Hello,

We supply parts to small drone builders, who fit their own motors, boards, camera and battery. We need a bare quadcopter frame for 15 inch (381 mm) propellers, 2,000 a year. Builders use it for long flights and for carrying small equipment, outdoors from -10 to 40 °C, in dust and damp.

It has to carry 2.5 kg of battery and equipment, and each motor can pull up to 37 N. Keep at least 25 mm between propeller tips. Without propellers, the frame must fit a case 500 mm square inside, and weigh no more than 500 g.

It has to take what our customers already own:
- motors with four M4 screws on a 30 mm circle, or smaller ones with M3 from a 16 mm circle outward
- boards on 30.5 mm (M3), 25.5 and 20 mm (M2) squares, stacked up to 25 mm high, and a second set for the video transmitter
- a 19 mm wide camera of about 30 g with M2 side screws
- an SMA antenna socket and a receiver's T antenna
- a 20 mm battery strap
- motor leads up to 14 AWG with 3.5 mm bullet plugs, protected along the arm

Crashes happen. A builder must be able to change one arm in the field with one hexagon key, without opening the body.

We'd like to pay about 65 euros a frame, packed without electronics. We understand that you have machining, sheet metal, plastics and rubber moulding, casting, printing and finishing in house or close by, and the usual fastener and stock suppliers, so we leave the means to you.

Regards,
Purchasing

The designer's answer:

**What the propellers and the case leave me**

Two 381 mm propellers with 25 mm between their tips need 406 mm between neighbouring motors. The 500 mm case limits the other side. I put the motors on a true X, 290 mm from the middle. Neighbours are then 290 × √2 = 410 mm apart, and the tips clear by 29 mm. A true X also makes all four arms the same piece. The propellers must not sweep over the body either, so it is long and narrow: 246 mm by 122 mm at its widest.

The governing load is one motor at 37 N. At the arm's root fixing, 60 mm from the middle, that gives 37 × 0.230 = 8.5 N m. In a hover each motor lifts about 10 N, so at full thrust everything aboard weighs about 3.7 times as much, and the 25 N payload presses on the body with some 93 N.

**An arm that is also a cable duct**

A flat arm routed from sheet is the cheapest. In phenolic laminate, 30 × 6 mm, it has I = 540 mm⁴ and E of about 7 GPa, and bends 37 × 215³ / (3 × 7,000 × 540) = 32 mm. A flat aluminium bar of 20 × 6 mm still bends 4.8 mm and weighs 68 g an arm, and neither protects the leads.

A 16 × 1 mm aluminium tube has I = 1,331 mm⁴, weighs 28 g at 209 mm long, and bends 1.3 mm by the same sum. Its stress at the clamp's mouth is 37 × 215 / 166 = 48 MPa. The 14 mm bore leaves 5.5 mm on each side of an M3 cross screw, enough for the bullet plugs. A rolled carbon tube would save weight, but the price aim speaks against it and the mass limit doesn't demand it. I choose 7075-T6, because the cross holes sit where the tube is both bent and squeezed. I estimate local peaks of 280 to 370 MPa there, still to be tested, which a 6061 tube would not stand.

**Two plates, not one**

One 2.5 mm plate would have to take the 8.5 N m in bending. Even spread over 60 mm of width it sees 8,510 / (60 × 2.5² / 6) = 136 MPa, which is about where phenolic laminate breaks. Two plates with the arm between them turn the moment into a push in the top plate and a pull in the bottom one: 8,510 / 30.5 = 280 N each. A gap of 28 mm takes the 25 mm stack and leaves room for a clamp around the tube.

For the plate material, aluminium would add about 107 g and take the frame past 500 g. Carbon laminate is far stiffer, but the price aim rules it out. Phenolic laminate routes on the same machine, does not conduct, and does not screen the antennas. The outlines would suit carbon sheet of the same thickness, should a builder pay for it.

**Letting an arm out without opening the body**

Folding arms would put a pivot with play into the load path. A clamp of two halves between the plates would need the top plate off. So the root clamp is one block, 30 × 28 × 28 mm, with a 28 mm deep seat. An upright M3 × 25 screw passes through block and tube. Its nut is pressed into a pocket just above the bottom plate, so it neither turns nor drops out. A 9 mm hole in the top plate admits the 2 mm key and lets the screw out; then the arm pulls straight out.

The screw must also grip, or the motor will roll about the tube. I free the crown of the seat as a jaw, joined only at its inner end, and the screw draws it down. At 0.25 N m past the nut's running torque it pulls about 0.25 / (0.2 × 0.003) = 417 N, of which I count on 400 N. With friction of 0.2 the seat holds 2 × 0.2 × 400 × 0.008 = 1.3 N m, against the 1 N m that I allow for a propeller's gyroscopic moment. That takes at least 313 N, so what the nylon's creep leaves of the 400 N must be measured before release; if it is less, the jaw must change.

The plate screws stand only 8 mm from the tube's axis, so they cannot run through the block. Four enter from each side into brass inserts. Two pegs, 19 mm apart in 3.1 mm holes, aim the arm within 0.3°.

**The motor's seat**

The mount is a 42.5 mm disc, 7 mm thick, with a slit sleeve that a second cross screw closes on the tube. This is an M3 × 25 button head like the root's, since a cap head would take a second key, of 2.5 mm, to change the tube alone. Eyes and slots take both motor families. A window behind the disc leads the leads into the bore. Thrust puts the underside of the neck in tension, just where this window weakens it, so a gusset runs along each side. I estimate 28 MPa there against a fatigue limit of about 38, to be tested.

Clamps and mounts are 8,000 each a year, which pays for moulds. In aluminium they would add over 100 g and take the frame past 500 g. Glass-filled nylon, PA6-GF30, keeps it under the limit. Both part at the tube's axis, with a slide for the seat, draft on the walls, and pockets to keep the walls even.

**Camera, antennas and battery**

Two cheeks of the plates' own laminate stand 23.1 mm apart at the tail, for the 19 mm camera and two 2 mm spacers. Tabs hold them in slots in both plates, so they need no screws of their own.

At the other end, a soft TPU fork is stretched over two of the six standoffs and holds the SMA socket and the T antenna. At 2,000 a year a mould beats hours of printing. The standoffs are turned from aluminium bar, 5 mm across.

The battery lies on two moulded EPDM pads, 3 mm thick, so that it clears the 1.65 mm screw heads. The strap runs through 24.5 mm slots. Eight M3 holes in the bottom plate are there for optional legs.

**Assembly**

Each clamp gets its inserts and nut, stands on the bottom plate by its pegs, and is screwed from below. Standoffs, cheeks and fork follow, then the top plate with its 22 screws. The tubes go into their mounts, the arms into the clamps, and the lock screws in from above. All eight cross screws have their threads greased first.

The cross holes are 3.05 mm, so a loose joint can roll a little. I use that to level the motor seats: the four discs are held flat on equal 20 mm blocks on one table while all eight cross screws are tightened. The pads go on last.

**Check against the brief**

- Propeller gap, 25 mm: met, 29 mm, and still 27 mm if the pegs' play lets two neighbouring arms lean towards each other.
- Case, 500 mm square: met, 453 mm over the discs.
- Mass, 500 g: met, about 420 g: plates 115, tubes 110, clamps 63, mounts 62, fasteners and standoffs 52, the rest 18.
- 37 N a motor: the tube's bending stress is low; the cross holes, nylon joints and mount neck are to be tested.
- 2.5 kg payload: to be tested at 93 N on the top plate.
- Stack, 25 mm: met, 28 mm between the plates; the battery's strap runs through the 3 mm left above it.
- Motors, boards, camera, antennas, strap and leads: met, with 4.5 mm eyes on the 30 mm circle, 3.6 mm slots from 16 mm outward, two sets of board holes (3.2 mm on 30.5 mm squares, 2.2 mm on 25.5 and 20 mm), a 6.7 mm SMA hole, and the sizes above. Smaller motors' M3 washers bear on little plastic beside the slots, so those screws want 0.15 N m and threadlocker.
- Arm change with one key: met for the tube alone, and for a spare arm that comes with its mount and motor, since the 2 mm key turns both cross screws. A broken mount still takes the key of the builder's own motor screws; this is open until you tell us whether a spare arm with its motor will do. The new motor seat has to be held level by hand while the screw is tightened.
- Weather: to be tested from -10 to 40 °C, in dust and damp; damp softens the nylon, and the plates' blackened steel screws need oil against rust. A rusted lock screw could leave a builder in the field with an arm that he cannot change, so the lock screws and their nuts are stainless steel, like the mounts', at a somewhat higher price. Their threads are greased, since dry stainless can seize and pulls less for the same torque; the 400 N is still to be measured.
- 2,000 a year: not costed; the moulds and routed sheet are chosen for it.
- Price: not costed; pieces, moulds, assembly and packing must be added up against the 65 euros. Phenolic plates, aluminium tubes and moulded joints serve it.

The main trade-off is stiffness. With its nylon root and phenolic plates, I estimate that an arm gives 3.9 mm at full thrust, three times the tube's own share. With 0.22 kg at its tip it then rings at √(9,490 / 0.22) / 2π = 33 Hz, which builders must allow for in their controller's tuning. Flight tests must show whether they can; otherwise the root clamp and plates need stiffening. The second trade-off is the camera: the rear standoffs block a straight driver, so it is fitted before the cheeks go in, and fitting or changing it means lifting the top plate, with its 22 screws. Would you rather have that plate packed loose?

design.py (build123d, millimetres) builds the pieces and their assembly, and ends with product, the parts list, where each made piece names the folder of its shop programs.

FILE: design.py
"""Tube-arm X quadcopter frame for 15 inch propellers, sold bare: motors, boards, camera and battery are the builder's."""
import math

from build123d import *


# Layout: the four arms lie on the diagonals. The long end, called the nose, points to -y and carries the antennas;
# the camera looks out of the short end, which leads when the craft is flown by it.
MOTOR_R = 290
ARM_ANGLES = (315, 45, 135, 225)
PLATE_T = 2.5
GAP = 28
M3_CLEAR, M3_FREE = 3.2, 3.4  # the free fit takes up a moulding's scatter
M2_CLEAR, M2_FREE = 2.2, 2.4
LEAD_IN = 0.4

# Bought fasteners
M3, M3_PITCH = 3, 0.5
HEAD_D, HEAD_H, HEAD_RIM, HEAD_FLAT, HEAD_CROWN = 5.7, 1.65, 0.3, 2.6, 3  # ISO 7380 M3
KEY_AF, KEY_DEPTH, SCREW_POINT = 2, 1.1, 0.35
PLATE_SCREW_L, CROSS_SCREW_L = 8, 25
NUT_AF, NUT_H, LOCK_NUT_H = 5.5, 2.4, 4  # ISO 10511 M3
NUT_COLLAR_D, NUT_COLLAR_TAPER = 5.2, 14
NUT_POCKET_AF = NUT_AF - 0.08  # each nut is pressed in, so that it neither drops out nor turns
INSERT_D, INSERT_L = 4, 6  # heat-set brass inserts
INSERT_GRIP = 0.04  # their knurl is 4.6 across and melts its way in; it is drawn plain, at the hole's size

Z_BOTTOM = HEAD_H  # the frame lies on the heads of its lower screws
Z_DECK = Z_BOTTOM + PLATE_T
Z_ARM = Z_DECK + GAP / 2
Z_TOP = Z_DECK + GAP
Z_ROOF = Z_TOP + PLATE_T

# Arm tube and its seats
TUBE_D = 16  # precision tube, h9
TUBE_WALL, TUBE_EDGE = 1, 0.3
SEAT_D = TUBE_D + 0.1  # as moulded; the cross screws take up the play
WIRE_WAY_D = TUBE_D - 2 * TUBE_WALL  # the shoulders cover the tube's cut ends
SLIT_W = 1
OVERRUN = 1  # how far a socket's steel reaches past the moulding
DRAFT, LEAST_DRAFT = 1, 0.6

# Cross screws: one at each end of a tube clamps and pins it. With the frame upright and its four discs held flat on equal
# 20 mm blocks on one table, each is tightened 0.25 N m past the running torque of its lock nut, for 400 N; the tube's wall
# is the spring that keeps this up. Their threads are greased.
CROSS_HOLE_D = M3 + 0.05  # in tube, clamp and mount: a loose joint rolls just enough to level the motor seat
END_PLAY = 0.15  # a tube is pushed home, and the screw's point draws it back by this

# Root clamp
CLAMP_R = 60  # its middle, and the arm's lock screw, from the middle of the frame
CLAMP_L, CLAMP_W, CLAMP_CHAMFER, CLAMP_CORNER = 30, 28, 3.2, 2
CLAMP_SCREWS = (21, 16)
CLAMP_SLIT_L, CLAMP_MOUTH = 13, 0.8
CLAMP_SEAT_L = 28
CLAMP_WALL = 2.2
CLAMP_BOSS_R = 3.6
CLAMP_WEB = 3.6
CLAMP_CORE_D = 3.7  # the inserts' holes run on through the block
FOOT_H, FOOT_DRAFT, FOOT_FLARE = 3, 3, 6
POCKET_CORNER = 1
LOCK_HEAD_Z, LOCK_NUT_Z, LOCK_BOSS_Z = 10.6, -9.8, -13
LOCK_PAD_D, LOCK_BOSS_D = 7.5, 9.6
PEG_PITCH, PEG_D, PEG_H, PEG_HOLE_D = 19, 3, 2.2, 3.1  # two pegs in the bottom plate aim the arm within 0.3 degrees

# The clamp's jaw is the crown of its seat, cut free but for a neck at the inner end: (x, y, corner radius).
# The lock screw passes through the jaw, and draws it down on the tube and the tube into the seat's lower half
JAW = [(5.4, 4.9, 2), (-4.5, 4.9, 3), (-8, 3, 3), (-CLAMP_L / 2, 3, 0)]
JAW_GAP, JAW_CUT_Z = 1.2, 4.5

# Motor mount: its cross screw closes the slit sleeve onto the tube
DISC_D, DISC_T, DISC_EDGE = 42.5, 7, 0.7
SLEEVE_D = 20
SLEEVE_MOUTH, SLEEVE_END = -60, -33
NECK_X, NECK_W = -35, 17  # where the teardrop runs into the sleeve
MOUNT_SEAT_L = 26
MOUNT_SLIT_L = 21
CROSS_X = -50.5
CROSS_BOSS_Z, CROSS_BOSS_D = 11.6, 7.8
CROSS_HEAD_Z, CROSS_DISH_D = 10.2, 5.9
CROSS_NUT_Z, CROSS_NUT_BOSS_Z, CROSS_NUT_BOSS_D = -9.7, -12, 9
BOSS_H, BOSS_TAPER, BOSS_BLEND, BOSS_EDGE = 4.3, 10, 0.7, 0.4
SHAFT_HOLE_D = 9
MOTOR_PCD, MOTOR_EYE_D = 30, 4.5  # motors 4114 to 5015: four M4 on a 30 mm circle, on ISO 7089 washers, threadlocked, at 0.5 N m
LONG_SLOT_PCD, LONG_SLOT_W = 16, 3.6  # smaller motors: M3 from a 16 mm circle outward, likewise, at 0.15 N m
VENT_SLOT = [(14.2, 2.5, 2.4), (6.6, 2.5, 1.2)]  # cooling air for the motor: (x, y, corner radius)
SLOT_EDGE = 0.3  # on top only: the slots narrow downward and end square, for the washers
RIM_HOLE_R, RIM_HOLE_D = 18.2, 2  # they run through
WINDOW_W, WINDOW_L = 8.9, 8.2
CHANNEL_X, CHANNEL_L, CHANNEL_W, CHANNEL_DEPTH, CHANNEL_CORNER = -24, 16.4, 8.4, 3, 3.4

# Under the neck, a gusset on each side of the window leads the sleeve's dome into the disc
GUSSET_SPAN, GUSSET_H, GUSSET_TOE_X = 14, 3.5, -17  # width over both, height at the sleeve's end, run-out

# Pockets in the disc's underside keep its walls even, and stay clear of the washers: (x, y, corner radius)
MOUNT_POCKET_DEPTH = 3.3
TIP_POCKET = [(19.4, 0, 10), (18.4, 6, 0.9), (11.2, 6, 0.9), (8.9, 3.8, 0.6), (15.6, 3.8, 2)]
SIDE_POCKET = [(3.7, 8.7, 0.7), (6, 11, 1), (6.8, 13.5, 3), (10.4, 16.4, 0.7), (3.7, 19.2, 0.9)]
NECK_POCKET = [(-18.1, GUSSET_SPAN / 2, 0.8), (-18.1, 11.9, 2), (-14.8, 13.2, 0.8), (-12, 16.2, 0.7), (-29.5, 9.1, 0.7), (-27.5, GUSSET_SPAN / 2, 0.9)]
NECK_CORE_AT, NECK_CORE_D = (-13.4, 5.1), 2.6

TUBE_START = CLAMP_R + CLAMP_L / 2 - CLAMP_SEAT_L
TUBE_L = MOTOR_R + SLEEVE_MOUTH + MOUNT_SEAT_L - TUBE_START
TUBE_HOLES = (CLAMP_R - TUBE_START, MOTOR_R + CROSS_X - TUBE_START)

# Standoffs
STANDOFF_D, STANDOFF_EDGE = 5, 0.3
STANDOFF_THREAD_L, STANDOFF_DRILL_L, TAP_DRILL, STANDOFF_MOUTH_D = 8, 10, 2.5, 3.2
FORK_POST = (10.5, -134.3)
STANDOFFS = [(side * x, y) for x, y in (FORK_POST, (20.3, -115.2), (20.3, 97.7)) for side in (1, -1)]

# Tail cheeks, the camera's cage: (aft of the tabs, height over the middle, corner radius)
# A 19 mm micro camera is screwed between them, with its own two M2 screws, washers and spacers, before they are stood
# in their slots; it is tilted by hand against the screws' friction.
CAMERA_W, CAMERA_SPACER, CAMERA_PLAY = 19, 2, 0.1
CHEEK_X = (CAMERA_W + CAMERA_PLAY + PLATE_T) / 2 + CAMERA_SPACER
TAB_Y, TAB_L, TAB_H = 82.4, 7.6, 2.4
TAB_SLOT_L, TAB_SLOT_W = TAB_L + 0.05, PLATE_T + 0.05
DOG_BONE_D, DOG_BONE_IN = 1.2, 0.35  # clears the slot's corners for the tab's
CHEEK_H = GAP + 0.08  # the plates pinch its shoulders
CHEEK_TAB = [(TAB_L / 2, CHEEK_H / 2, 0), (TAB_L / 2, GAP / 2 + TAB_H, 0.5)]
CHEEK_HALF = [(20.6, 2, 5), (13.6, CHEEK_H / 2, 1), *CHEEK_TAB, *[(-x, y, r) for x, y, r in reversed(CHEEK_TAB)], (-8.8, CHEEK_H / 2, 0.6), (-1.4, 5, 5)]
CAMERA_AT, CAMERA_NOTCH_L = (15.2, -0.6), 6  # the screw's seat is the round end of a notch in the window's tip
CHEEK_WINDOW = [(7.1, -4, 1.3), (11.4, -4, 2), (*CAMERA_AT, 0), (7.1, 9, 1.3)]
RELIEF_D = 2.4

# Plates: the +x half of each outline or window as (x, y, corner radius)
NOSE_Y, HORN_Y, NOSE_HALF = -137.8, -142.5, 26
WAIST_HALF, LOBE_ROOT, LOBE_SIDE, LOBE_TIP, LOBE_END = 50.4, 29.5, 40, 45.4, 61.2
TAIL_HALF, TAIL_Y, EAR_Y, EAR_X = 27.4, 97, 103.4, 14.3
PLATE_SIDE = [
    (11.2, NOSE_Y, 1.3), (14, HORN_Y, 1.5), (17.8, HORN_Y, 1.5), (NOSE_HALF, -112.5, 10), (NOSE_HALF, -LOBE_END, 2.5),
    (LOBE_TIP, -LOBE_END, 2), (LOBE_END, -LOBE_TIP, 2), (LOBE_END, -LOBE_SIDE, 2), (WAIST_HALF, -LOBE_ROOT, 2),
    (WAIST_HALF, LOBE_ROOT, 2), (LOBE_END, LOBE_SIDE, 2), (LOBE_END, LOBE_TIP, 2), (LOBE_TIP, LOBE_END, 2),
    (TAIL_HALF, LOBE_END, 2.5), (TAIL_HALF, 100, 2), (23.8, EAR_Y, 2), (16.5, EAR_Y, 2), (EAR_X, 100, 2)]
TOP_TAIL = [
    (EAR_X, 92.2, 1.3), (11.4, 92.2, 1.3), (11.4, TAIL_Y, 1), (6, TAIL_Y, 2), (3.5, 94.5, 2),
    (3.5, 76, 2), (6, 73.4, 2), (11.3, 73.4, 1.3), (11.3, 62, 1.3)]
BOTTOM_TAIL = [(EAR_X, TAIL_Y, 1.5)]
WINDOW_CORNER = 1.5
LOCK_ACCESS_D = 9
STRAP_X, STRAP_SLOT = 33.6, (4, 24.5)  # for 20 mm battery straps
HEX_X = 15.8
HEX_WINDOW = [(0, -11.8, 3), (5.2, -8, 2), (5.2, 8, 2), (0, 11.8, 3)]
ARROW_WINDOW = [(0, 10.5, 1.5), (10.3, 19.8, 1.5), (10.3, 27, 1.5)]
NOSE_SLOT_AT, NOSE_SLOT = (13.2, -80.5), (10, 19)
NOSE_WINDOW = [(18.3, -110, 1.5), (13.4, -95, 1.5)]
SMA_D = 6.5  # SMA bulkhead socket, 1/4-36
SMA_Y, SMA_FLANGE = -125.3, 13.6
LEG_HOLES = [(side * x, y) for x, y in ((13.7, 54.6), (13.7, -54.6), (17.1, 64.7), (17.1, -62.3)) for side in (1, -1)]
LEG_ACCESS_D = 6
STACK_Y = (0, -85)  # flight controller, video transmitter
STACK_SQUARES = ((30.5, M3_CLEAR), (25.5, M2_CLEAR), (20, M2_CLEAR))  # the standard board patterns
BELLY_SLOT_X, BELLY_SLOT = 25, (11, 25)
BELLY_HOLE_D = 12
LOCK_TIP_D = 4  # room for the lock screw's tip; its nut can't drop through
LOBE_HOLE_AT, LOBE_HOLE_D = (52.3, 38.6), 5
CHIN_WINDOW_Y, CHIN_WINDOW = -125, (21.4, 11)
VENT = [(1.8, -83, 1.5), (2.6, -106.5, 2), (14.8, -110.3, 1.5), (16.2, -106, 1.5), (6, -101.5, 4), (5.4, -83, 1.5)]

# Battery pads
PAD_L, PAD_W, PAD_T, PAD_Y = 52, 21, 3, 39.3
TREAD_PITCH, TREAD_DEPTH, TREAD_GROOVE = 1.8, 0.5, 0.9

# Nose fork, the soft antenna holder, about the middle between its two standoffs. Its pad takes the video antenna's SMA socket;
# the receiver's T antenna lies through the eyes of its prongs, and a cable tie through the small slots.
FORK_SQUEEZE = 0.1  # by each plate
FORK_H = GAP + 2 * FORK_SQUEEZE
FORK_PARTING = 3.3  # drafted both ways from here
FORK_SLEEVE_D = 8.2
FORK_WAIST_D = STANDOFF_D - 0.2  # the sleeves stretch over the standoffs
FORK_WEB, FORK_WEB_Y = 3, -2.3
FORK_PAD_W = 14
FORK_PAD_TOP, FORK_PAD_KNEE, FORK_PAD_FOOT = -5.5, (-9.6, 8.5), -8.8  # (y, height)
FORK_PAD_LEAN = math.atan2(FORK_PAD_TOP - FORK_PAD_KNEE[0], FORK_H - FORK_PAD_KNEE[1])
FORK_PAD_WALL, FORK_RECESS_W = 2.5, 10  # a recess behind the pad seats the socket square, and takes its 8 mm hexagon
FORK_SMA_Z, FORK_SMA_FLANGE = 18.5, 12.2
FORK_SMA_D = SMA_D + 0.2  # the holes are cored level, and so much wider that the socket leans with the pad
PRONG_TIP_Y, PRONG_CREST_Y, PRONG_HEAD_Y = -31.5, -20.3, -18
PRONG_H, PRONG_TIP_H, PRONG_CREST_H, PRONG_STEPS = 6.3, 7.4, 10, 10
PRONG_PLAN = [(12.7, FORK_WEB_Y), (6.5, FORK_WEB_Y), (6.5, -8.5), (8.9, -11), (11.2, PRONG_TIP_Y), (15.8, PRONG_TIP_Y)]
PRONG_EYE_AT, PRONG_EYE = (-21.8, 3.9), (6.2, 4.8)
PRONG_SLOT_AT, PRONG_SLOT = (-28.2, 2.8), (3.6, 2.2)


def outline(corners):
    """A face through corners (x, y, radius), each rounded by its radius."""
    with BuildSketch() as sketch:
        Polygon(*[c[:2] for c in corners], align=None)
        for x, y, radius in corners:
            if radius:
                fillet(sketch.vertices().sort_by_distance((x, y, 0))[0], radius)
    face = sketch.sketch.face()
    return face if face.normal_at().Z > 0 else -face


def both_sides(half):
    """The corners of a half outline, and their mirror images in the y axis."""
    return half + [(-x, y, r) for x, y, r in reversed(half) if x]


def above_and_below(half):
    """The same, mirrored in the x axis."""
    return [(x, -y, r) for x, y, r in reversed(half) if y] + half


def arm_places(radius, z=0):
    return [Rot(0, 0, angle) * Pos(radius, 0, z) for angle in ARM_ANGLES]


CLAMP_HOLES = [(sx * CLAMP_SCREWS[0] / 2, sy * CLAMP_SCREWS[1] / 2) for sx in (1, -1) for sy in (1, -1)]
CLAMP_PLACES = [tuple((place * Pos(x, y)).position)[:2] for place in arm_places(CLAMP_R) for x, y in CLAMP_HOLES]
PLATE_SCREWS = CLAMP_PLACES + STANDOFFS


def plate_blank(tail):
    """What both plates share: the outline, the screw holes and the slots for the tail cheeks."""
    side = outline(both_sides(PLATE_SIDE + tail))
    with BuildSketch() as sketch:
        add(side)
        with Locations(*CLAMP_PLACES):
            Circle(M3_FREE / 2, mode=Mode.SUBTRACT)
        with Locations(*STANDOFFS):
            Circle(M3_CLEAR / 2, mode=Mode.SUBTRACT)
        with Locations((CHEEK_X, TAB_Y), (-CHEEK_X, TAB_Y)):
            Rectangle(TAB_SLOT_W, TAB_SLOT_L, mode=Mode.SUBTRACT)
            with GridLocations(TAB_SLOT_W - 2 * DOG_BONE_IN, TAB_SLOT_L - 2 * DOG_BONE_IN, 2, 2):
                Circle(DOG_BONE_D / 2, mode=Mode.SUBTRACT)
    return sketch.sketch


def make_top_plate():
    blank = plate_blank(TOP_TAIL)
    hexagon, arrow, trapezium = (outline(both_sides(half)) for half in (HEX_WINDOW, ARROW_WINDOW, NOSE_WINDOW))
    with BuildPart() as plate:
        extrude(blank, PLATE_T)
        with BuildSketch():
            with GridLocations(2 * STRAP_X, 0, 2, 1):
                RectangleRounded(*STRAP_SLOT, WINDOW_CORNER)
            with GridLocations(2 * HEX_X, 0, 2, 1):
                add(hexagon)
            with PolarLocations(0, 2):
                add(arrow)
            with Locations((0, NOSE_SLOT_AT[1])), GridLocations(2 * NOSE_SLOT_AT[0], 0, 2, 1):
                RectangleRounded(*NOSE_SLOT, WINDOW_CORNER)
            add(trapezium)
        extrude(amount=PLATE_T, mode=Mode.SUBTRACT)
        with Locations(*arm_places(CLAMP_R)):
            Hole(LOCK_ACCESS_D / 2)
        with Locations(*LEG_HOLES):
            Hole(LEG_ACCESS_D / 2)
        with Locations((0, SMA_Y)):
            Hole(SMA_D / 2)
            with GridLocations(SMA_FLANGE, 0, 2, 1):
                Hole(M2_CLEAR / 2)
    return plate.part


def make_bottom_plate():
    blank, vent = plate_blank(BOTTOM_TAIL), outline(VENT)
    with BuildPart() as plate:
        extrude(blank, PLATE_T)
        with BuildSketch():
            add(vent)
            mirror(about=Plane.YZ)
            with GridLocations(2 * BELLY_SLOT_X, 0, 2, 1):
                RectangleRounded(*BELLY_SLOT, WINDOW_CORNER)
            with Locations((0, CHIN_WINDOW_Y)):
                RectangleRounded(*CHIN_WINDOW, WINDOW_CORNER)
            Circle(BELLY_HOLE_D / 2)
        extrude(amount=PLATE_T, mode=Mode.SUBTRACT)
        with Locations(*LEG_HOLES):
            Hole(M3_CLEAR / 2)
        with Locations(*arm_places(CLAMP_R)):
            Hole(LOCK_TIP_D / 2)
            with GridLocations(PEG_PITCH, 0, 2, 1):
                Hole(PEG_HOLE_D / 2)
        with GridLocations(2 * LOBE_HOLE_AT[0], 2 * LOBE_HOLE_AT[1], 2, 2):
            Hole(LOBE_HOLE_D / 2)
        for square, hole in STACK_SQUARES:
            with Locations(*[(0, y) for y in STACK_Y]), GridLocations(square, square, 2, 2):
                Hole(hole / 2)
    return plate.part


def make_tail_cheek():
    """Lies flat: x runs aft from its tabs, y up from the middle between the plates."""
    side, window = outline(above_and_below(CHEEK_HALF)), outline(CHEEK_WINDOW)
    with BuildPart() as cheek:
        with BuildSketch():
            add(side)
            add(window, mode=Mode.SUBTRACT)
            with Locations((CAMERA_AT[0] - (CAMERA_NOTCH_L - M2_FREE) / 2, CAMERA_AT[1])):
                SlotOverall(CAMERA_NOTCH_L, M2_FREE, mode=Mode.SUBTRACT)
            with GridLocations(TAB_L + RELIEF_D, CHEEK_H, 2, 2):  # lets the shoulders seat
                Circle(RELIEF_D / 2, mode=Mode.SUBTRACT)
        extrude(amount=PLATE_T)
    return cheek.part


def make_arm_tube():
    with BuildPart() as tube:
        with BuildSketch(Plane.YZ):
            Circle(TUBE_D / 2)
            Circle(TUBE_D / 2 - TUBE_WALL, mode=Mode.SUBTRACT)
        extrude(amount=TUBE_L)
        chamfer(tube.edges().filter_by(GeomType.CIRCLE), TUBE_EDGE)
        with Locations(*[(x, 0) for x in TUBE_HOLES]):
            Hole(CROSS_HOLE_D / 2)
    return tube.part


def hexagon_pocket(depth):
    """The room for a nut, from its seat at z = 0 down to a lead-in at that depth."""
    with BuildPart() as pocket:
        with BuildSketch(Plane.XY.reverse()):
            RegularPolygon(NUT_POCKET_AF / 2, 6, major_radius=False)
        extrude(amount=depth - LEAD_IN, taper=-LEAST_DRAFT)
        extrude(pocket.faces().sort_by(Axis.Z)[0], LEAD_IN, taper=-30)
    return pocket.part


def slit(mouth, root, width):
    """The room of a slit across a seat, from its mouth to a round root."""
    way = math.copysign(1, mouth - root)
    end, centre = mouth + way * OVERRUN, root + way * SLIT_W / 2
    with BuildPart() as blade:
        with BuildSketch(Plane.XZ):
            with BuildLine():
                Polyline((centre, SLIT_W / 2), (end, SLIT_W / 2), (end, -SLIT_W / 2), (centre, -SLIT_W / 2))
                ThreePointArc((centre, -SLIT_W / 2), (root, 0), (centre, SLIT_W / 2))
            make_face()
        extrude(amount=width / 2 + OVERRUN, both=True)
    return blade.part


def insert_hole():
    """A tapered hole from the root clamp's top down to its middle, with a lead-in and a step for the insert."""
    top, step, slope = GAP / 2, GAP / 2 - INSERT_L, math.tan(math.radians(LEAST_DRAFT))
    bottom = INSERT_D / 2 - INSERT_GRIP
    mouth = bottom + (INSERT_L - LEAD_IN) * slope
    with BuildPart() as hole:
        with BuildSketch(Plane.XZ):
            Polygon((0, 0), (CLAMP_CORE_D / 2 - step * slope, 0), (CLAMP_CORE_D / 2, step), (bottom, step),
                    (mouth, top - LEAD_IN), (mouth + LEAD_IN, top), (0, top), align=None)
        revolve(axis=Axis.Z)
    return hole.part


def clamp_peg():
    """From the tube's axis down into the bottom plate, where it has its size."""
    slope, tip = math.tan(math.radians(LEAST_DRAFT)), -GAP / 2 - PEG_H
    with BuildPart() as peg:
        with BuildSketch(Plane.XZ):
            Polygon((0, 0), (0, tip), (PEG_D / 2 - PEG_H * slope, tip), (PEG_D / 2 + GAP / 2 * slope, 0), align=None)
        revolve(axis=Axis.Z)
        chamfer(peg.faces().sort_by(Axis.Z)[0].edges(), LEAD_IN)
    return peg.part


def clamp_socket():
    """The room in the root clamp for the tube, with its slit and the way out for the motor wires."""
    mouth, seat = CLAMP_L / 2, SEAT_D / 2
    end, shoulder, blade = mouth + OVERRUN, mouth - CLAMP_SEAT_L - END_PLAY, slit(mouth, mouth - CLAMP_SLIT_L, CLAMP_W)
    with BuildPart() as socket:
        with BuildSketch():
            Polygon((-end, 0), (end, 0), (end, seat + OVERRUN + CLAMP_MOUTH), (mouth - CLAMP_MOUTH, seat),
                    (shoulder, seat), (shoulder, WIRE_WAY_D / 2), (-end, WIRE_WAY_D / 2), align=None)
        revolve(axis=Axis.X)
        add(blade)
    return socket.part


def seat_wall():
    """The outside of the wall round the clamp's seat, less the cut that frees the jaw."""
    (tip, half, corner), root = JAW[0], JAW[-1][0]
    jaw = outline(above_and_below(JAW))
    window = outline(above_and_below([(tip + JAW_GAP, half + JAW_GAP, corner + JAW_GAP), (root, half + JAW_GAP, 0)]))
    with BuildPart() as cut:
        extrude(Pos(0, 0, JAW_CUT_Z) * window, GAP / 2 - JAW_CUT_Z, taper=-DRAFT)
        extrude(Pos(0, 0, JAW_CUT_Z) * jaw, GAP / 2 - JAW_CUT_Z, taper=DRAFT, mode=Mode.SUBTRACT)
    with BuildPart() as wall:
        Cylinder(SEAT_D / 2 + CLAMP_WALL, CLAMP_L - CLAMP_WALL, rotation=(0, 90, 0))
        add(cut.part, mode=Mode.SUBTRACT)
    return wall.part


def make_root_clamp():
    """About the tube's axis at the lock screw; +x points to the motor."""
    quarter = [(CLAMP_L / 2, CLAMP_W / 2 - CLAMP_CHAMFER, CLAMP_CORNER), (CLAMP_L / 2 - CLAMP_CHAMFER, CLAMP_W / 2, CLAMP_CORNER)]
    plan = outline(both_sides(above_and_below(quarter)))
    x_in, y_in = CLAMP_L / 2 - CLAMP_WALL, CLAMP_W / 2 - CLAMP_WALL
    x_boss, y_boss = (span / 2 - CLAMP_BOSS_R for span in CLAMP_SCREWS)
    quarter = [(x_in, y_boss, POCKET_CORNER), (x_boss, y_boss, CLAMP_BOSS_R), (x_boss, y_in, POCKET_CORNER)]
    pocket = outline(both_sides(above_and_below(quarter)))
    quarter = [(CLAMP_L, y_boss, 0), (x_boss, y_boss, CLAMP_BOSS_R), (x_boss, y_in - CLAMP_WALL, CLAMP_WALL),
               (x_boss + FOOT_FLARE, y_in + FOOT_FLARE, 0)]
    relief = outline(both_sides(above_and_below(quarter)))
    socket, wall, nut_pocket, pin = clamp_socket(), seat_wall(), hexagon_pocket(LOCK_NUT_Z - LOCK_BOSS_Z), insert_hole()
    peg, underside = clamp_peg(), Plane.XY.offset(-GAP / 2)
    with BuildPart() as coring:  # pockets under both plates keep the walls even
        extrude(Pos(0, 0, GAP / 2) * pocket, (GAP - CLAMP_WEB) / 2, dir=(0, 0, -1), taper=DRAFT)
        mirror(about=Plane.XY)
        add(wall, mode=Mode.SUBTRACT)
    with BuildPart() as clamp:
        extrude(plan, GAP / 2, taper=LEAST_DRAFT)
        with Locations(*CLAMP_HOLES):
            add(pin, mode=Mode.SUBTRACT)
        mirror(about=Plane.XY)
        add(coring.part, mode=Mode.SUBTRACT)
        with BuildSketch(underside):
            add(relief)
        extrude(amount=FOOT_H, taper=FOOT_DRAFT, mode=Mode.SUBTRACT)
        for diameter, height, side in ((LOCK_PAD_D, LOCK_HEAD_Z, Plane.XY), (LOCK_BOSS_D, -LOCK_BOSS_Z, Plane.XY.reverse())):
            with BuildSketch(side):
                Circle(diameter / 2 + height * math.tan(math.radians(DRAFT)))
            extrude(amount=height, taper=DRAFT)
        with GridLocations(PEG_PITCH, 0, 2, 1):
            add(peg)
        add(socket, mode=Mode.SUBTRACT)
        Hole(CROSS_HOLE_D / 2)
        add(Pos(0, 0, LOCK_NUT_Z) * nut_pocket, mode=Mode.SUBTRACT)
    return clamp.part


def mount_socket():
    """The room in the motor mount for the tube, with its slit and the dome that leads the motor wires in."""
    end, shoulder, seat, way = SLEEVE_MOUTH - OVERRUN, SLEEVE_MOUTH + MOUNT_SEAT_L + END_PLAY, SEAT_D / 2, WIRE_WAY_D / 2
    blade = slit(SLEEVE_MOUTH, SLEEVE_MOUTH + MOUNT_SLIT_L, SLEEVE_D)
    with BuildPart() as socket:
        with BuildSketch():
            with BuildLine():
                Polyline((shoulder + way, 0), (end, 0), (end, seat + OVERRUN + LEAD_IN),
                         (SLEEVE_MOUTH + LEAD_IN, seat), (shoulder, seat), (shoulder, way))
                RadiusArc((shoulder, way), (shoulder + way, 0), way)
            make_face()
        revolve(axis=Axis.X)
        add(blade)
    return socket.part


def motor_slots(grow):
    """The shaft's hole, the four vents and the four slots for the motor's screws, and the slots' eyes; each larger by grow."""
    vent = outline(above_and_below(VENT_SLOT))
    with BuildSketch() as slots:
        Circle(SHAFT_HOLE_D / 2)
        with PolarLocations(0, 4):
            add(vent)
        with PolarLocations((MOTOR_PCD + LONG_SLOT_PCD) / 4, 4, 45):
            SlotCenterToCenter((MOTOR_PCD - LONG_SLOT_PCD) / 2, LONG_SLOT_W)
        if grow:
            offset(amount=grow)
    with BuildSketch() as eyes:
        with PolarLocations(MOTOR_PCD / 2, 4, 45):
            Circle(MOTOR_EYE_D / 2 + grow)
    return slots.sketch, eyes.sketch


def slot_cores():
    """The room of these openings, from the motor's seat right through the disc."""
    seat, holes, mouths = Plane.XY.offset(DISC_T / 2).reverse(), motor_slots(0), motor_slots(SLOT_EDGE)
    with BuildPart() as cores:
        for hole, mouth in zip(holes, mouths):
            extrude(seat * hole, DISC_T, taper=DRAFT)
            extrude(seat * mouth, 2 * SLOT_EDGE, taper=45)
    return cores.part


def make_motor_mount():
    """About the rotor's axis at the height of the tube's; the sleeve points to -x."""
    radius, sleeve = DISC_D / 2, SLEEVE_D / 2
    touch = math.atan2(NECK_W / 2, NECK_X) - math.acos(radius / math.hypot(NECK_X, NECK_W / 2))
    flank = (radius * math.cos(touch), radius * math.sin(touch))
    socket, nut_pocket, slots = mount_socket(), hexagon_pocket(CROSS_NUT_Z - CROSS_NUT_BOSS_Z), slot_cores()
    side_pocket, neck_pocket = outline(SIDE_POCKET), outline(NECK_POCKET)
    tip_pocket = outline(above_and_below(TIP_POCKET))
    with BuildPart() as mount:
        with BuildSketch():
            with BuildLine():
                Polyline(flank, (NECK_X, NECK_W / 2), (NECK_X, -NECK_W / 2), (flank[0], -flank[1]))
                ThreePointArc((flank[0], -flank[1]), (radius, 0), flank)
            make_face()
        extrude(amount=DISC_T / 2, taper=DRAFT)
        fillet([edge for edge in mount.edges().group_by(Axis.Z)[-1] if edge.center().X > NECK_X + 1], DISC_EDGE)
        mirror(about=Plane.XY)
        add(slots, mode=Mode.SUBTRACT)
        with PolarLocations(RIM_HOLE_R, 6, 30):
            Hole(RIM_HOLE_D / 2)

        with BuildSketch():
            with BuildLine():
                Polyline((SLEEVE_END + sleeve, 0), (SLEEVE_MOUTH, 0), (SLEEVE_MOUTH, sleeve - LEAD_IN),
                         (SLEEVE_MOUTH + LEAD_IN, sleeve), (SLEEVE_END, sleeve))
                RadiusArc((SLEEVE_END, sleeve), (SLEEVE_END + sleeve, 0), sleeve)
            make_face()
        revolve(axis=Axis.X)
        with BuildSketch(Plane.XZ), Locations((0, -DISC_T / 2)):
            Polygon((SLEEVE_END, 0), (SLEEVE_END, -GUSSET_H), (GUSSET_TOE_X, 0), align=None)
        extrude(amount=GUSSET_SPAN / 2, both=True)
        for diameter, height, side in ((CROSS_BOSS_D, CROSS_BOSS_Z, Plane.XY), (CROSS_NUT_BOSS_D, -CROSS_NUT_BOSS_Z, Plane.XY.reverse())):
            with BuildSketch(side.offset(height - BOSS_H)):
                with Locations((CROSS_X, 0)):
                    Circle(diameter / 2 + BOSS_H * math.tan(math.radians(BOSS_TAPER)))
            extrude(amount=BOSS_H, taper=BOSS_TAPER)
            fillet(mount.edges(Select.NEW), BOSS_BLEND)
            fillet(mount.faces().sort_by(Axis((0, 0, 0), side.z_dir))[-1].edges(), BOSS_EDGE)
        add(socket, mode=Mode.SUBTRACT)

        for side in (Plane.XY, Plane.XY.reverse()):
            with BuildSketch(side.offset(-sleeve - OVERRUN)):
                with Locations((SLEEVE_END + WINDOW_L / 2, 0)):
                    RectangleRounded(WINDOW_L, WINDOW_W, WINDOW_CORNER)
            extrude(amount=sleeve + OVERRUN, taper=DRAFT, mode=Mode.SUBTRACT)
        with BuildSketch(Plane.XY.offset(-sleeve - OVERRUN)):  # clears the underside between the gussets
            with Locations((SLEEVE_END + WINDOW_L / 2, 0)):
                Rectangle(GUSSET_TOE_X - SLEEVE_END, WINDOW_W, align=(Align.MIN, Align.CENTER))
        extrude(amount=sleeve + OVERRUN - DISC_T / 2, taper=DRAFT, mode=Mode.SUBTRACT)
        with BuildSketch(Plane.XY.offset(sleeve).reverse()):
            with Locations((CHANNEL_X, 0)):
                RectangleRounded(CHANNEL_L, CHANNEL_W, CHANNEL_CORNER)
        extrude(amount=sleeve - DISC_T / 2 + CHANNEL_DEPTH, taper=DRAFT, mode=Mode.SUBTRACT)
        with BuildSketch(Plane.XY.offset(MOUNT_POCKET_DEPTH - DISC_T / 2)):
            add([side_pocket, side_pocket.mirror(Plane.YZ), neck_pocket])
            with Locations(NECK_CORE_AT):
                Circle(NECK_CORE_D / 2)
            mirror(about=Plane.XZ)
            add(tip_pocket)
        extrude(amount=-sleeve, taper=-DRAFT, mode=Mode.SUBTRACT)
        with Locations((CROSS_X, 0, CROSS_BOSS_Z)):
            CounterBoreHole(CROSS_HOLE_D / 2, CROSS_DISH_D / 2, CROSS_BOSS_Z - CROSS_HEAD_Z)
        add(Pos(CROSS_X, 0, CROSS_NUT_Z) * nut_pocket, mode=Mode.SUBTRACT)
    return mount.part


def make_standoff():
    with BuildPart() as standoff:
        Cylinder(STANDOFF_D / 2, GAP, align=(Align.CENTER, Align.CENTER, Align.MIN))
        chamfer(standoff.edges().filter_by(GeomType.CIRCLE), STANDOFF_EDGE)
        with Locations(Plane.XY.offset(GAP), Plane.XY.reverse()):
            CounterSinkHole(M3 / 2, STANDOFF_MOUTH_D / 2, STANDOFF_THREAD_L, 90)
            Hole(TAP_DRILL / 2, STANDOFF_DRILL_L)
    return standoff.part


def fork_block(plan, side=None):
    """A plan (x, y) drafted both ways from the fork's parting, and trimmed to a side view (y, height)."""
    with BuildPart() as block:
        for height, way in ((FORK_H - FORK_PARTING, 1), (FORK_PARTING, -1)):
            extrude(Pos(0, 0, FORK_PARTING) * plan, height, dir=(0, 0, way), taper=LEAST_DRAFT)
        if side:
            with BuildSketch(Plane.YZ):
                Polygon(*side, align=None)
            extrude(amount=FORK_H, both=True, mode=Mode.INTERSECT)
    return block.part


def socket_holes():
    """The room of the holes for the SMA socket and its flange, from before the pad to behind its wall."""
    middle = FORK_SMA_Z - FORK_PAD_WALL / 2 * math.sin(FORK_PAD_LEAN)
    with BuildPart() as holes:
        with BuildSketch(Plane.XZ), Locations((0, middle)):
            Circle(FORK_SMA_D / 2)
            with GridLocations(0, FORK_SMA_FLANGE * math.cos(FORK_PAD_LEAN), 1, 2):
                Circle(M2_FREE / 2)
        extrude(amount=OVERRUN - FORK_PAD_KNEE[0])
    return holes.part


def prong_eyes(reach):
    """The room of the eyes and tie slots, in line through both prongs and that far to each side of the middle."""
    with BuildPart() as eyes:
        with BuildSketch(Plane.YZ):
            for place, size in ((PRONG_EYE_AT, PRONG_EYE), (PRONG_SLOT_AT, PRONG_SLOT)):
                with Locations(place):
                    SlotOverall(*size)
        extrude(amount=reach, both=True)
    return eyes.part


def socket_recess():
    """The room behind the pad's wall; it is open above and below."""
    wall, slope = FORK_PAD_WALL / math.cos(FORK_PAD_LEAN), math.tan(math.radians(DRAFT))
    knee_y, knee_z = FORK_PAD_KNEE
    with BuildPart() as recess:
        with BuildSketch():
            with Locations((0, FORK_WEB_Y)):
                Rectangle(FORK_RECESS_W + 2 * FORK_H * slope, FORK_PAD_W)
        extrude(amount=FORK_H, taper=DRAFT)
        with BuildSketch(Plane.YZ):
            Polygon((knee_y + wall - knee_z * slope, 0), (OVERRUN, 0), (0, FORK_H), (FORK_PAD_TOP + wall, FORK_H), (knee_y + wall, knee_z), align=None)
        extrude(amount=FORK_PAD_W, both=True, mode=Mode.INTERSECT)
    return recess.part


def sleeve_pins():
    """The room of the two bores, from their lead-ins at the fork's foot up to their waists."""
    waist = FORK_WAIST_D / 2
    mouth = waist + (FORK_H / 2 - LEAD_IN) * math.tan(math.radians(LEAST_DRAFT))
    with BuildPart() as pins:
        with BuildSketch(Plane.XZ), Locations((FORK_POST[0], 0)):
            Polygon((0, 0), (mouth + LEAD_IN, 0), (mouth, LEAD_IN), (waist, FORK_H / 2), (0, FORK_H / 2), align=None)
        revolve(axis=Axis((FORK_POST[0], 0, 0), (0, 0, 1)))
        mirror(about=Plane.YZ)
    return pins.part


def make_nose_fork():
    """Stands on its foot, about the middle between its two standoffs."""
    tread, rise = (PRONG_CREST_Y - PRONG_TIP_Y) / (PRONG_STEPS + 1), (PRONG_CREST_H - PRONG_TIP_H) / PRONG_STEPS
    steps = [corner for k in range(PRONG_STEPS, 0, -1) for corner in (
        (PRONG_TIP_Y + k * tread + rise / 2, PRONG_TIP_H + k * rise), (PRONG_TIP_Y + k * tread, PRONG_TIP_H + (k - 1) * rise))]
    front = PRONG_TIP_Y - OVERRUN
    prong = fork_block(Polygon(*PRONG_PLAN, align=None), [
        (front, 0), (0, 0), (0, PRONG_H), (PRONG_HEAD_Y, PRONG_H), (PRONG_CREST_Y, PRONG_CREST_H), *steps, (front, PRONG_TIP_H)])
    belly = FORK_PAD_KNEE[0] - (FORK_PAD_KNEE[1] - FORK_PARTING) * math.tan(math.radians(DRAFT))
    pad = fork_block(Rectangle(FORK_PAD_W, 2 * FORK_PAD_W), [
        (FORK_PAD_FOOT, 0), (FORK_WEB_Y, 0), (FORK_WEB_Y, FORK_H), (FORK_PAD_TOP, FORK_H), FORK_PAD_KNEE, (belly, FORK_PARTING)])
    sleeve = fork_block(Pos(FORK_POST[0], 0) * Circle(FORK_SLEEVE_D / 2))
    web = fork_block(Pos(0, FORK_WEB_Y) * Rectangle(2 * FORK_POST[0], FORK_WEB))
    pins = sleeve_pins()
    rooms = [pins, pins.mirror(Plane.XY.offset(FORK_H / 2)), socket_recess(), socket_holes(), prong_eyes(FORK_H)]
    with BuildPart() as fork:
        add([prong, sleeve])
        mirror(about=Plane.YZ)
        add([web, pad])
        for room in rooms:
            add(room, mode=Mode.SUBTRACT)
    return fork.part


def make_battery_pad():
    """A rubber pad with a diamond tread."""
    count = math.ceil((PAD_L + PAD_W) / math.sqrt(2) / TREAD_PITCH)
    with BuildPart() as pad:
        with BuildSketch():
            Rectangle(PAD_L, PAD_W)
        extrude(amount=PAD_T, taper=2 * DRAFT)
        for way in (1, -1):
            with BuildSketch(Plane((0, 0, PAD_T), (1, way, 0), (way, -1, 0))):
                with GridLocations(TREAD_PITCH, 0, count, 1):
                    Polygon((0, -TREAD_DEPTH), (TREAD_GROOVE, TREAD_DEPTH), (-TREAD_GROOVE, TREAD_DEPTH), align=None)
            extrude(amount=PAD_L, both=True, mode=Mode.SUBTRACT)
    return pad.part


def button_screw(length):
    with BuildPart() as screw:
        with BuildSketch(Plane.XZ):
            with BuildLine():
                Polyline((HEAD_FLAT / 2, HEAD_H), (0, HEAD_H), (0, -length), (M3 / 2 - SCREW_POINT, -length),
                         (M3 / 2, SCREW_POINT - length), (M3 / 2, 0), (HEAD_D / 2, 0), (HEAD_D / 2, HEAD_RIM))
                RadiusArc((HEAD_D / 2, HEAD_RIM), (HEAD_FLAT / 2, HEAD_H), -HEAD_CROWN)
            make_face()
        revolve(axis=Axis.Z)
        with BuildSketch(Plane.XY.offset(HEAD_H)):
            RegularPolygon(KEY_AF / 2, 6, major_radius=False)
        extrude(amount=-KEY_DEPTH, mode=Mode.SUBTRACT)
    return screw.part


def make_plate_screw():
    return button_screw(PLATE_SCREW_L)


def make_cross_screw():
    return button_screw(CROSS_SCREW_L)


def make_lock_nut():
    with BuildPart() as nut:
        with BuildSketch():
            RegularPolygon(NUT_AF / 2, 6, major_radius=False)
        extrude(amount=NUT_H)
        with BuildSketch(Plane.XY.offset(NUT_H)):
            Circle(NUT_COLLAR_D / 2)
        extrude(amount=LOCK_NUT_H - NUT_H, taper=NUT_COLLAR_TAPER)
        Hole(M3 / 2)
    return nut.part


def make_insert():
    with BuildPart() as insert:
        Cylinder(INSERT_D / 2, INSERT_L, align=(Align.CENTER, Align.CENTER, Align.MAX))
        Hole(M3 / 2)
    return insert.part

if __name__ == "__main__":
    clamp, tube, mount = make_root_clamp(), make_arm_tube(), make_motor_mount()
    standoff, cheek, pad = make_standoff(), make_tail_cheek(), make_battery_pad()
    plate_screw, cross_screw = make_plate_screw(), make_cross_screw()
    lock_nut, insert = make_lock_nut(), make_insert()
    over = Rot(180, 0, 0)
    clamps, tubes, mounts = (arm_places(radius, Z_ARM) for radius in (CLAMP_R, TUBE_START, MOTOR_R))
    assembly = Compound(children=[
        Pos(0, 0, Z_BOTTOM) * make_bottom_plate(),  # Bottom plate-1
        Pos(0, 0, Z_TOP) * make_top_plate(),  # Top plate-1
        *[place * clamp for place in clamps],  # Root clamp
        *[place * way * Pos(x, y, GAP / 2) * insert for place in clamps for way in (Pos(), over) for x, y in CLAMP_HOLES],  # Insert
        *[place * tube for place in tubes],  # Arm tube
        *[place * mount for place in mounts],  # Motor mount
        *[place * Pos(0, 0, LOCK_HEAD_Z) * cross_screw for place in clamps],  # Lock screw
        *[place * Pos(0, 0, LOCK_NUT_Z) * over * lock_nut for place in clamps],  # Clamp nut
        *[place * Pos(CROSS_X, 0, CROSS_HEAD_Z) * cross_screw for place in mounts],  # Mount screw
        *[place * Pos(CROSS_X, 0, CROSS_NUT_Z) * over * lock_nut for place in mounts],  # Mount nut
        *[Pos(x, y, Z_DECK) * standoff for x, y in STANDOFFS],  # Standoff
        *[Pos(x - PLATE_T / 2, TAB_Y, Z_ARM) * Plane.YZ.location * cheek for x in (CHEEK_X, -CHEEK_X)],  # Tail cheek
        Pos(0, FORK_POST[1], Z_DECK - FORK_SQUEEZE) * make_nose_fork(),  # Nose fork-1
        *[Pos(x, y, Z_ROOF) * plate_screw for x, y in PLATE_SCREWS],  # Top screw
        *[Pos(x, y, Z_BOTTOM) * over * plate_screw for x, y in PLATE_SCREWS],  # Bottom screw
        *[Pos(0, y, Z_ROOF) * pad for y in (-PAD_Y, PAD_Y)],  # Battery pad
    ])

    def copies(name, count, first=1):
        return [f"{name}-{k}" for k in range(first, first + count)]

    ARMS = range(1, len(ARM_ANGLES) + 1)
    UP, DOWN = [0, 0, 1], [0, 0, -1]
    outward = {k: [math.cos(math.radians(a)), math.sin(math.radians(a)), 0] for k, a in zip(ARMS, ARM_ANGLES)}
    lock_at = {k: list(place.position) for k, place in zip(ARMS, clamps)}
    SCREW_OUT, ARM_OUT = 360 * CROSS_SCREW_L / M3_PITCH, CLAMP_SEAT_L + 12
    PAYLOAD_KG, THRUST = 2.5, 37
    CARBON = {"material": "phenolic laminate", "finish": "#2b2c2f plastic"}
    NYLON = {"material": "PA6-GF30", "finish": "#1d1e20 plastic"}
    product = {
        "name": "Tube-arm X quadcopter frame, 580 mm",
        "yearly": 2000,
        "pieces": {
            "Top plate": {"folder": "top_plate", **CARBON},
            "Bottom plate": {"folder": "bottom_plate", **CARBON},
            "Tail cheek": {"folder": "tail_cheek", **CARBON},
            "Arm tube": {"folder": "arm_tube", "material": "aluminium 7075-T6", "finish": "black anodised"},
            "Root clamp": {"folder": "root_clamp", **NYLON},
            "Motor mount": {"folder": "motor_mount", **NYLON},
            "Standoff": {"folder": "standoff", "material": "aluminium 6061-T6", "finish": "black anodised"},
            "Nose fork": {"folder": "nose_fork", "material": "TPU", "finish": "#202123 plastic"},
            "Battery pad": {"folder": "battery_pad", "material": "rubber EPDM", "finish": "#303134 rubber"},
            # Top and bottom screws go in with threadlocker, which is not listed
            "Top screw": {"bought": f"ISO7380 M3x{PLATE_SCREW_L}", "finish": "blackened steel"},
            "Bottom screw": {"bought": f"ISO7380 M3x{PLATE_SCREW_L}", "finish": "blackened steel"},
            "Lock screw": {"bought": f"ISO7380 M3x{CROSS_SCREW_L}", "finish": "stainless steel"},
            "Mount screw": {"bought": f"ISO7380 M3x{CROSS_SCREW_L}", "finish": "stainless steel"},
            "Clamp nut": {"bought": "ISO10511 M3", "finish": "stainless steel"},
            "Mount nut": {"bought": "ISO10511 M3", "finish": "stainless steel"},
            "Insert": {"bought": f"INSERT M3x{INSERT_L}"},
        },
        "bodies": {
            "frame": ["Bottom plate-1"],
            **{f"arm {k}": [f"{name}-{k}" for name in ("Arm tube", "Motor mount", "Mount screw", "Mount nut")] for k in ARMS},
            **{f"lock screw {k}": [f"Lock screw-{k}"] for k in ARMS}},
        "joins": [
            *[[name, f"Root clamp-{k}", "press"] for k in ARMS for name in copies("Insert", 8, 8 * k - 7)],  # melted in hot
            *[[f"Clamp nut-{k}", f"Root clamp-{k}", "press"] for k in ARMS],
            *[[f"Mount nut-{k}", f"Motor mount-{k}", "press"] for k in ARMS],
            *[["Nose fork-1", name, "press"] for name in copies("Standoff", 2)],
            *[[name, "Top plate-1", "glue"] for name in copies("Battery pad", 2)],  # by their self-adhesive backs
        ],
        # The frame has no drives, and nothing on it moves in flight.
        # An arm is changed with the plates on: it pulls out once its lock screw is withdrawn through the lobe
        "joints": [joint for k in ARMS for joint in (
            {"name": f"lock screw {k}", "type": "screw", "on": "frame", "moves": f"lock screw {k}", "at": lock_at[k], "axis": UP,
             "pitch": M3_PITCH, "range": [0, SCREW_OUT], "comes_out": True},
            {"name": f"arm {k}", "type": "slide", "on": "frame", "moves": f"arm {k}", "at": lock_at[k], "axis": outward[k],
             "range": [-END_PLAY, ARM_OUT], "comes_out": True, "after": {f"lock screw {k}": SCREW_OUT},
             "holds_by": [f"Lock screw-{k}", f"Arm tube-{k}"]})],
        "stops": [{"joint": f"arm {k}", "at": -END_PLAY, "between": [f"Arm tube-{k}", f"Root clamp-{k}"]} for k in ARMS],
        "show": [
            {"move": {f"lock screw {k}": SCREW_OUT for k in ARMS}, "seconds": 1.5},
            {"move": {f"arm {k}": ARM_OUT for k in ARMS}, "seconds": 1.5},
            {"move": {f"arm {k}": 0 for k in ARMS}, "seconds": 1.5},
            {"move": {f"lock screw {k}": 0 for k in ARMS}, "seconds": 1.5}],
        # No cables are fitted. Each motor's three leads, up to 14 AWG with 3.5 mm bullet plugs, have a way through the mount's
        # window, along the open tube, 5.5 wide on each side of its cross screws, and out of the clamp's inner end.
        "order": [
            {"put": ["Bottom plate-1"]},
            *[step for k in ARMS for step in (
                {"group": f"clamp {k}", "steps": [
                    {"put": [f"Root clamp-{k}"]},
                    {"put": copies("Insert", 4, 8 * k - 7), "from": UP, "travel": 10},
                    {"put": copies("Insert", 4, 8 * k - 3), "from": DOWN, "travel": 10},
                    {"put": [f"Clamp nut-{k}"], "from": DOWN, "travel": 10}]},
                {"put": [f"@clamp {k}"], "from": UP, "travel": 20},
                {"put": copies("Bottom screw", 4, 4 * k - 3), "from": DOWN, "travel": 15})],
            *[step for k in range(1, len(STANDOFFS) + 1) for step in (  # each is held until its screw is in
                {"put": [f"Standoff-{k}"], "from": UP, "travel": 20},
                {"put": [f"Bottom screw-{len(CLAMP_PLACES) + k}"], "from": DOWN, "travel": 15})],
            {"put": copies("Tail cheek", 2), "from": UP, "travel": 40},
            {"put": ["Nose fork-1"], "from": UP, "travel": 40},
            {"put": ["Top plate-1"], "from": UP, "travel": 20},
            {"put": copies("Top screw", 22), "from": UP, "travel": 15},
            *[step for k in ARMS for step in (
                {"group": f"arm {k}", "steps": [
                    {"put": [f"Motor mount-{k}"]},
                    {"put": [f"Mount nut-{k}"], "from": DOWN, "travel": 10},
                    {"put": [f"Arm tube-{k}"], "from": [-part for part in outward[k]], "travel": 35},
                    {"put": [f"Mount screw-{k}"], "from": UP, "travel": 30}]},
                {"put": [f"@arm {k}"], "from": outward[k], "travel": 40})],
            {"put": copies("Lock screw", 4), "from": UP, "travel": 40},
            {"put": copies("Battery pad", 2), "from": UP, "travel": 10},
        ],
        "tools": [{"on": "Top plate-1", "at": [0, 0, Z_ROOF + PAD_T], "payload_kg": PAYLOAD_KG}],
        "carries": [{"on": copies("Battery pad", 2), "newtons": 10 * PAYLOAD_KG}],
        "spec": {
            "grams": 420,
            "size": [452, 452, None],
            "mates": [["Bottom plate-1", "holes 30.5"], ["Motor mount-1", f"PCD {MOTOR_PCD}"]],
            "loads": [{"on": f"Motor mount-{k}", "newtons": THRUST, "way": UP, "at": list(place.position)} for k, place in zip(ARMS, mounts)]},
    }
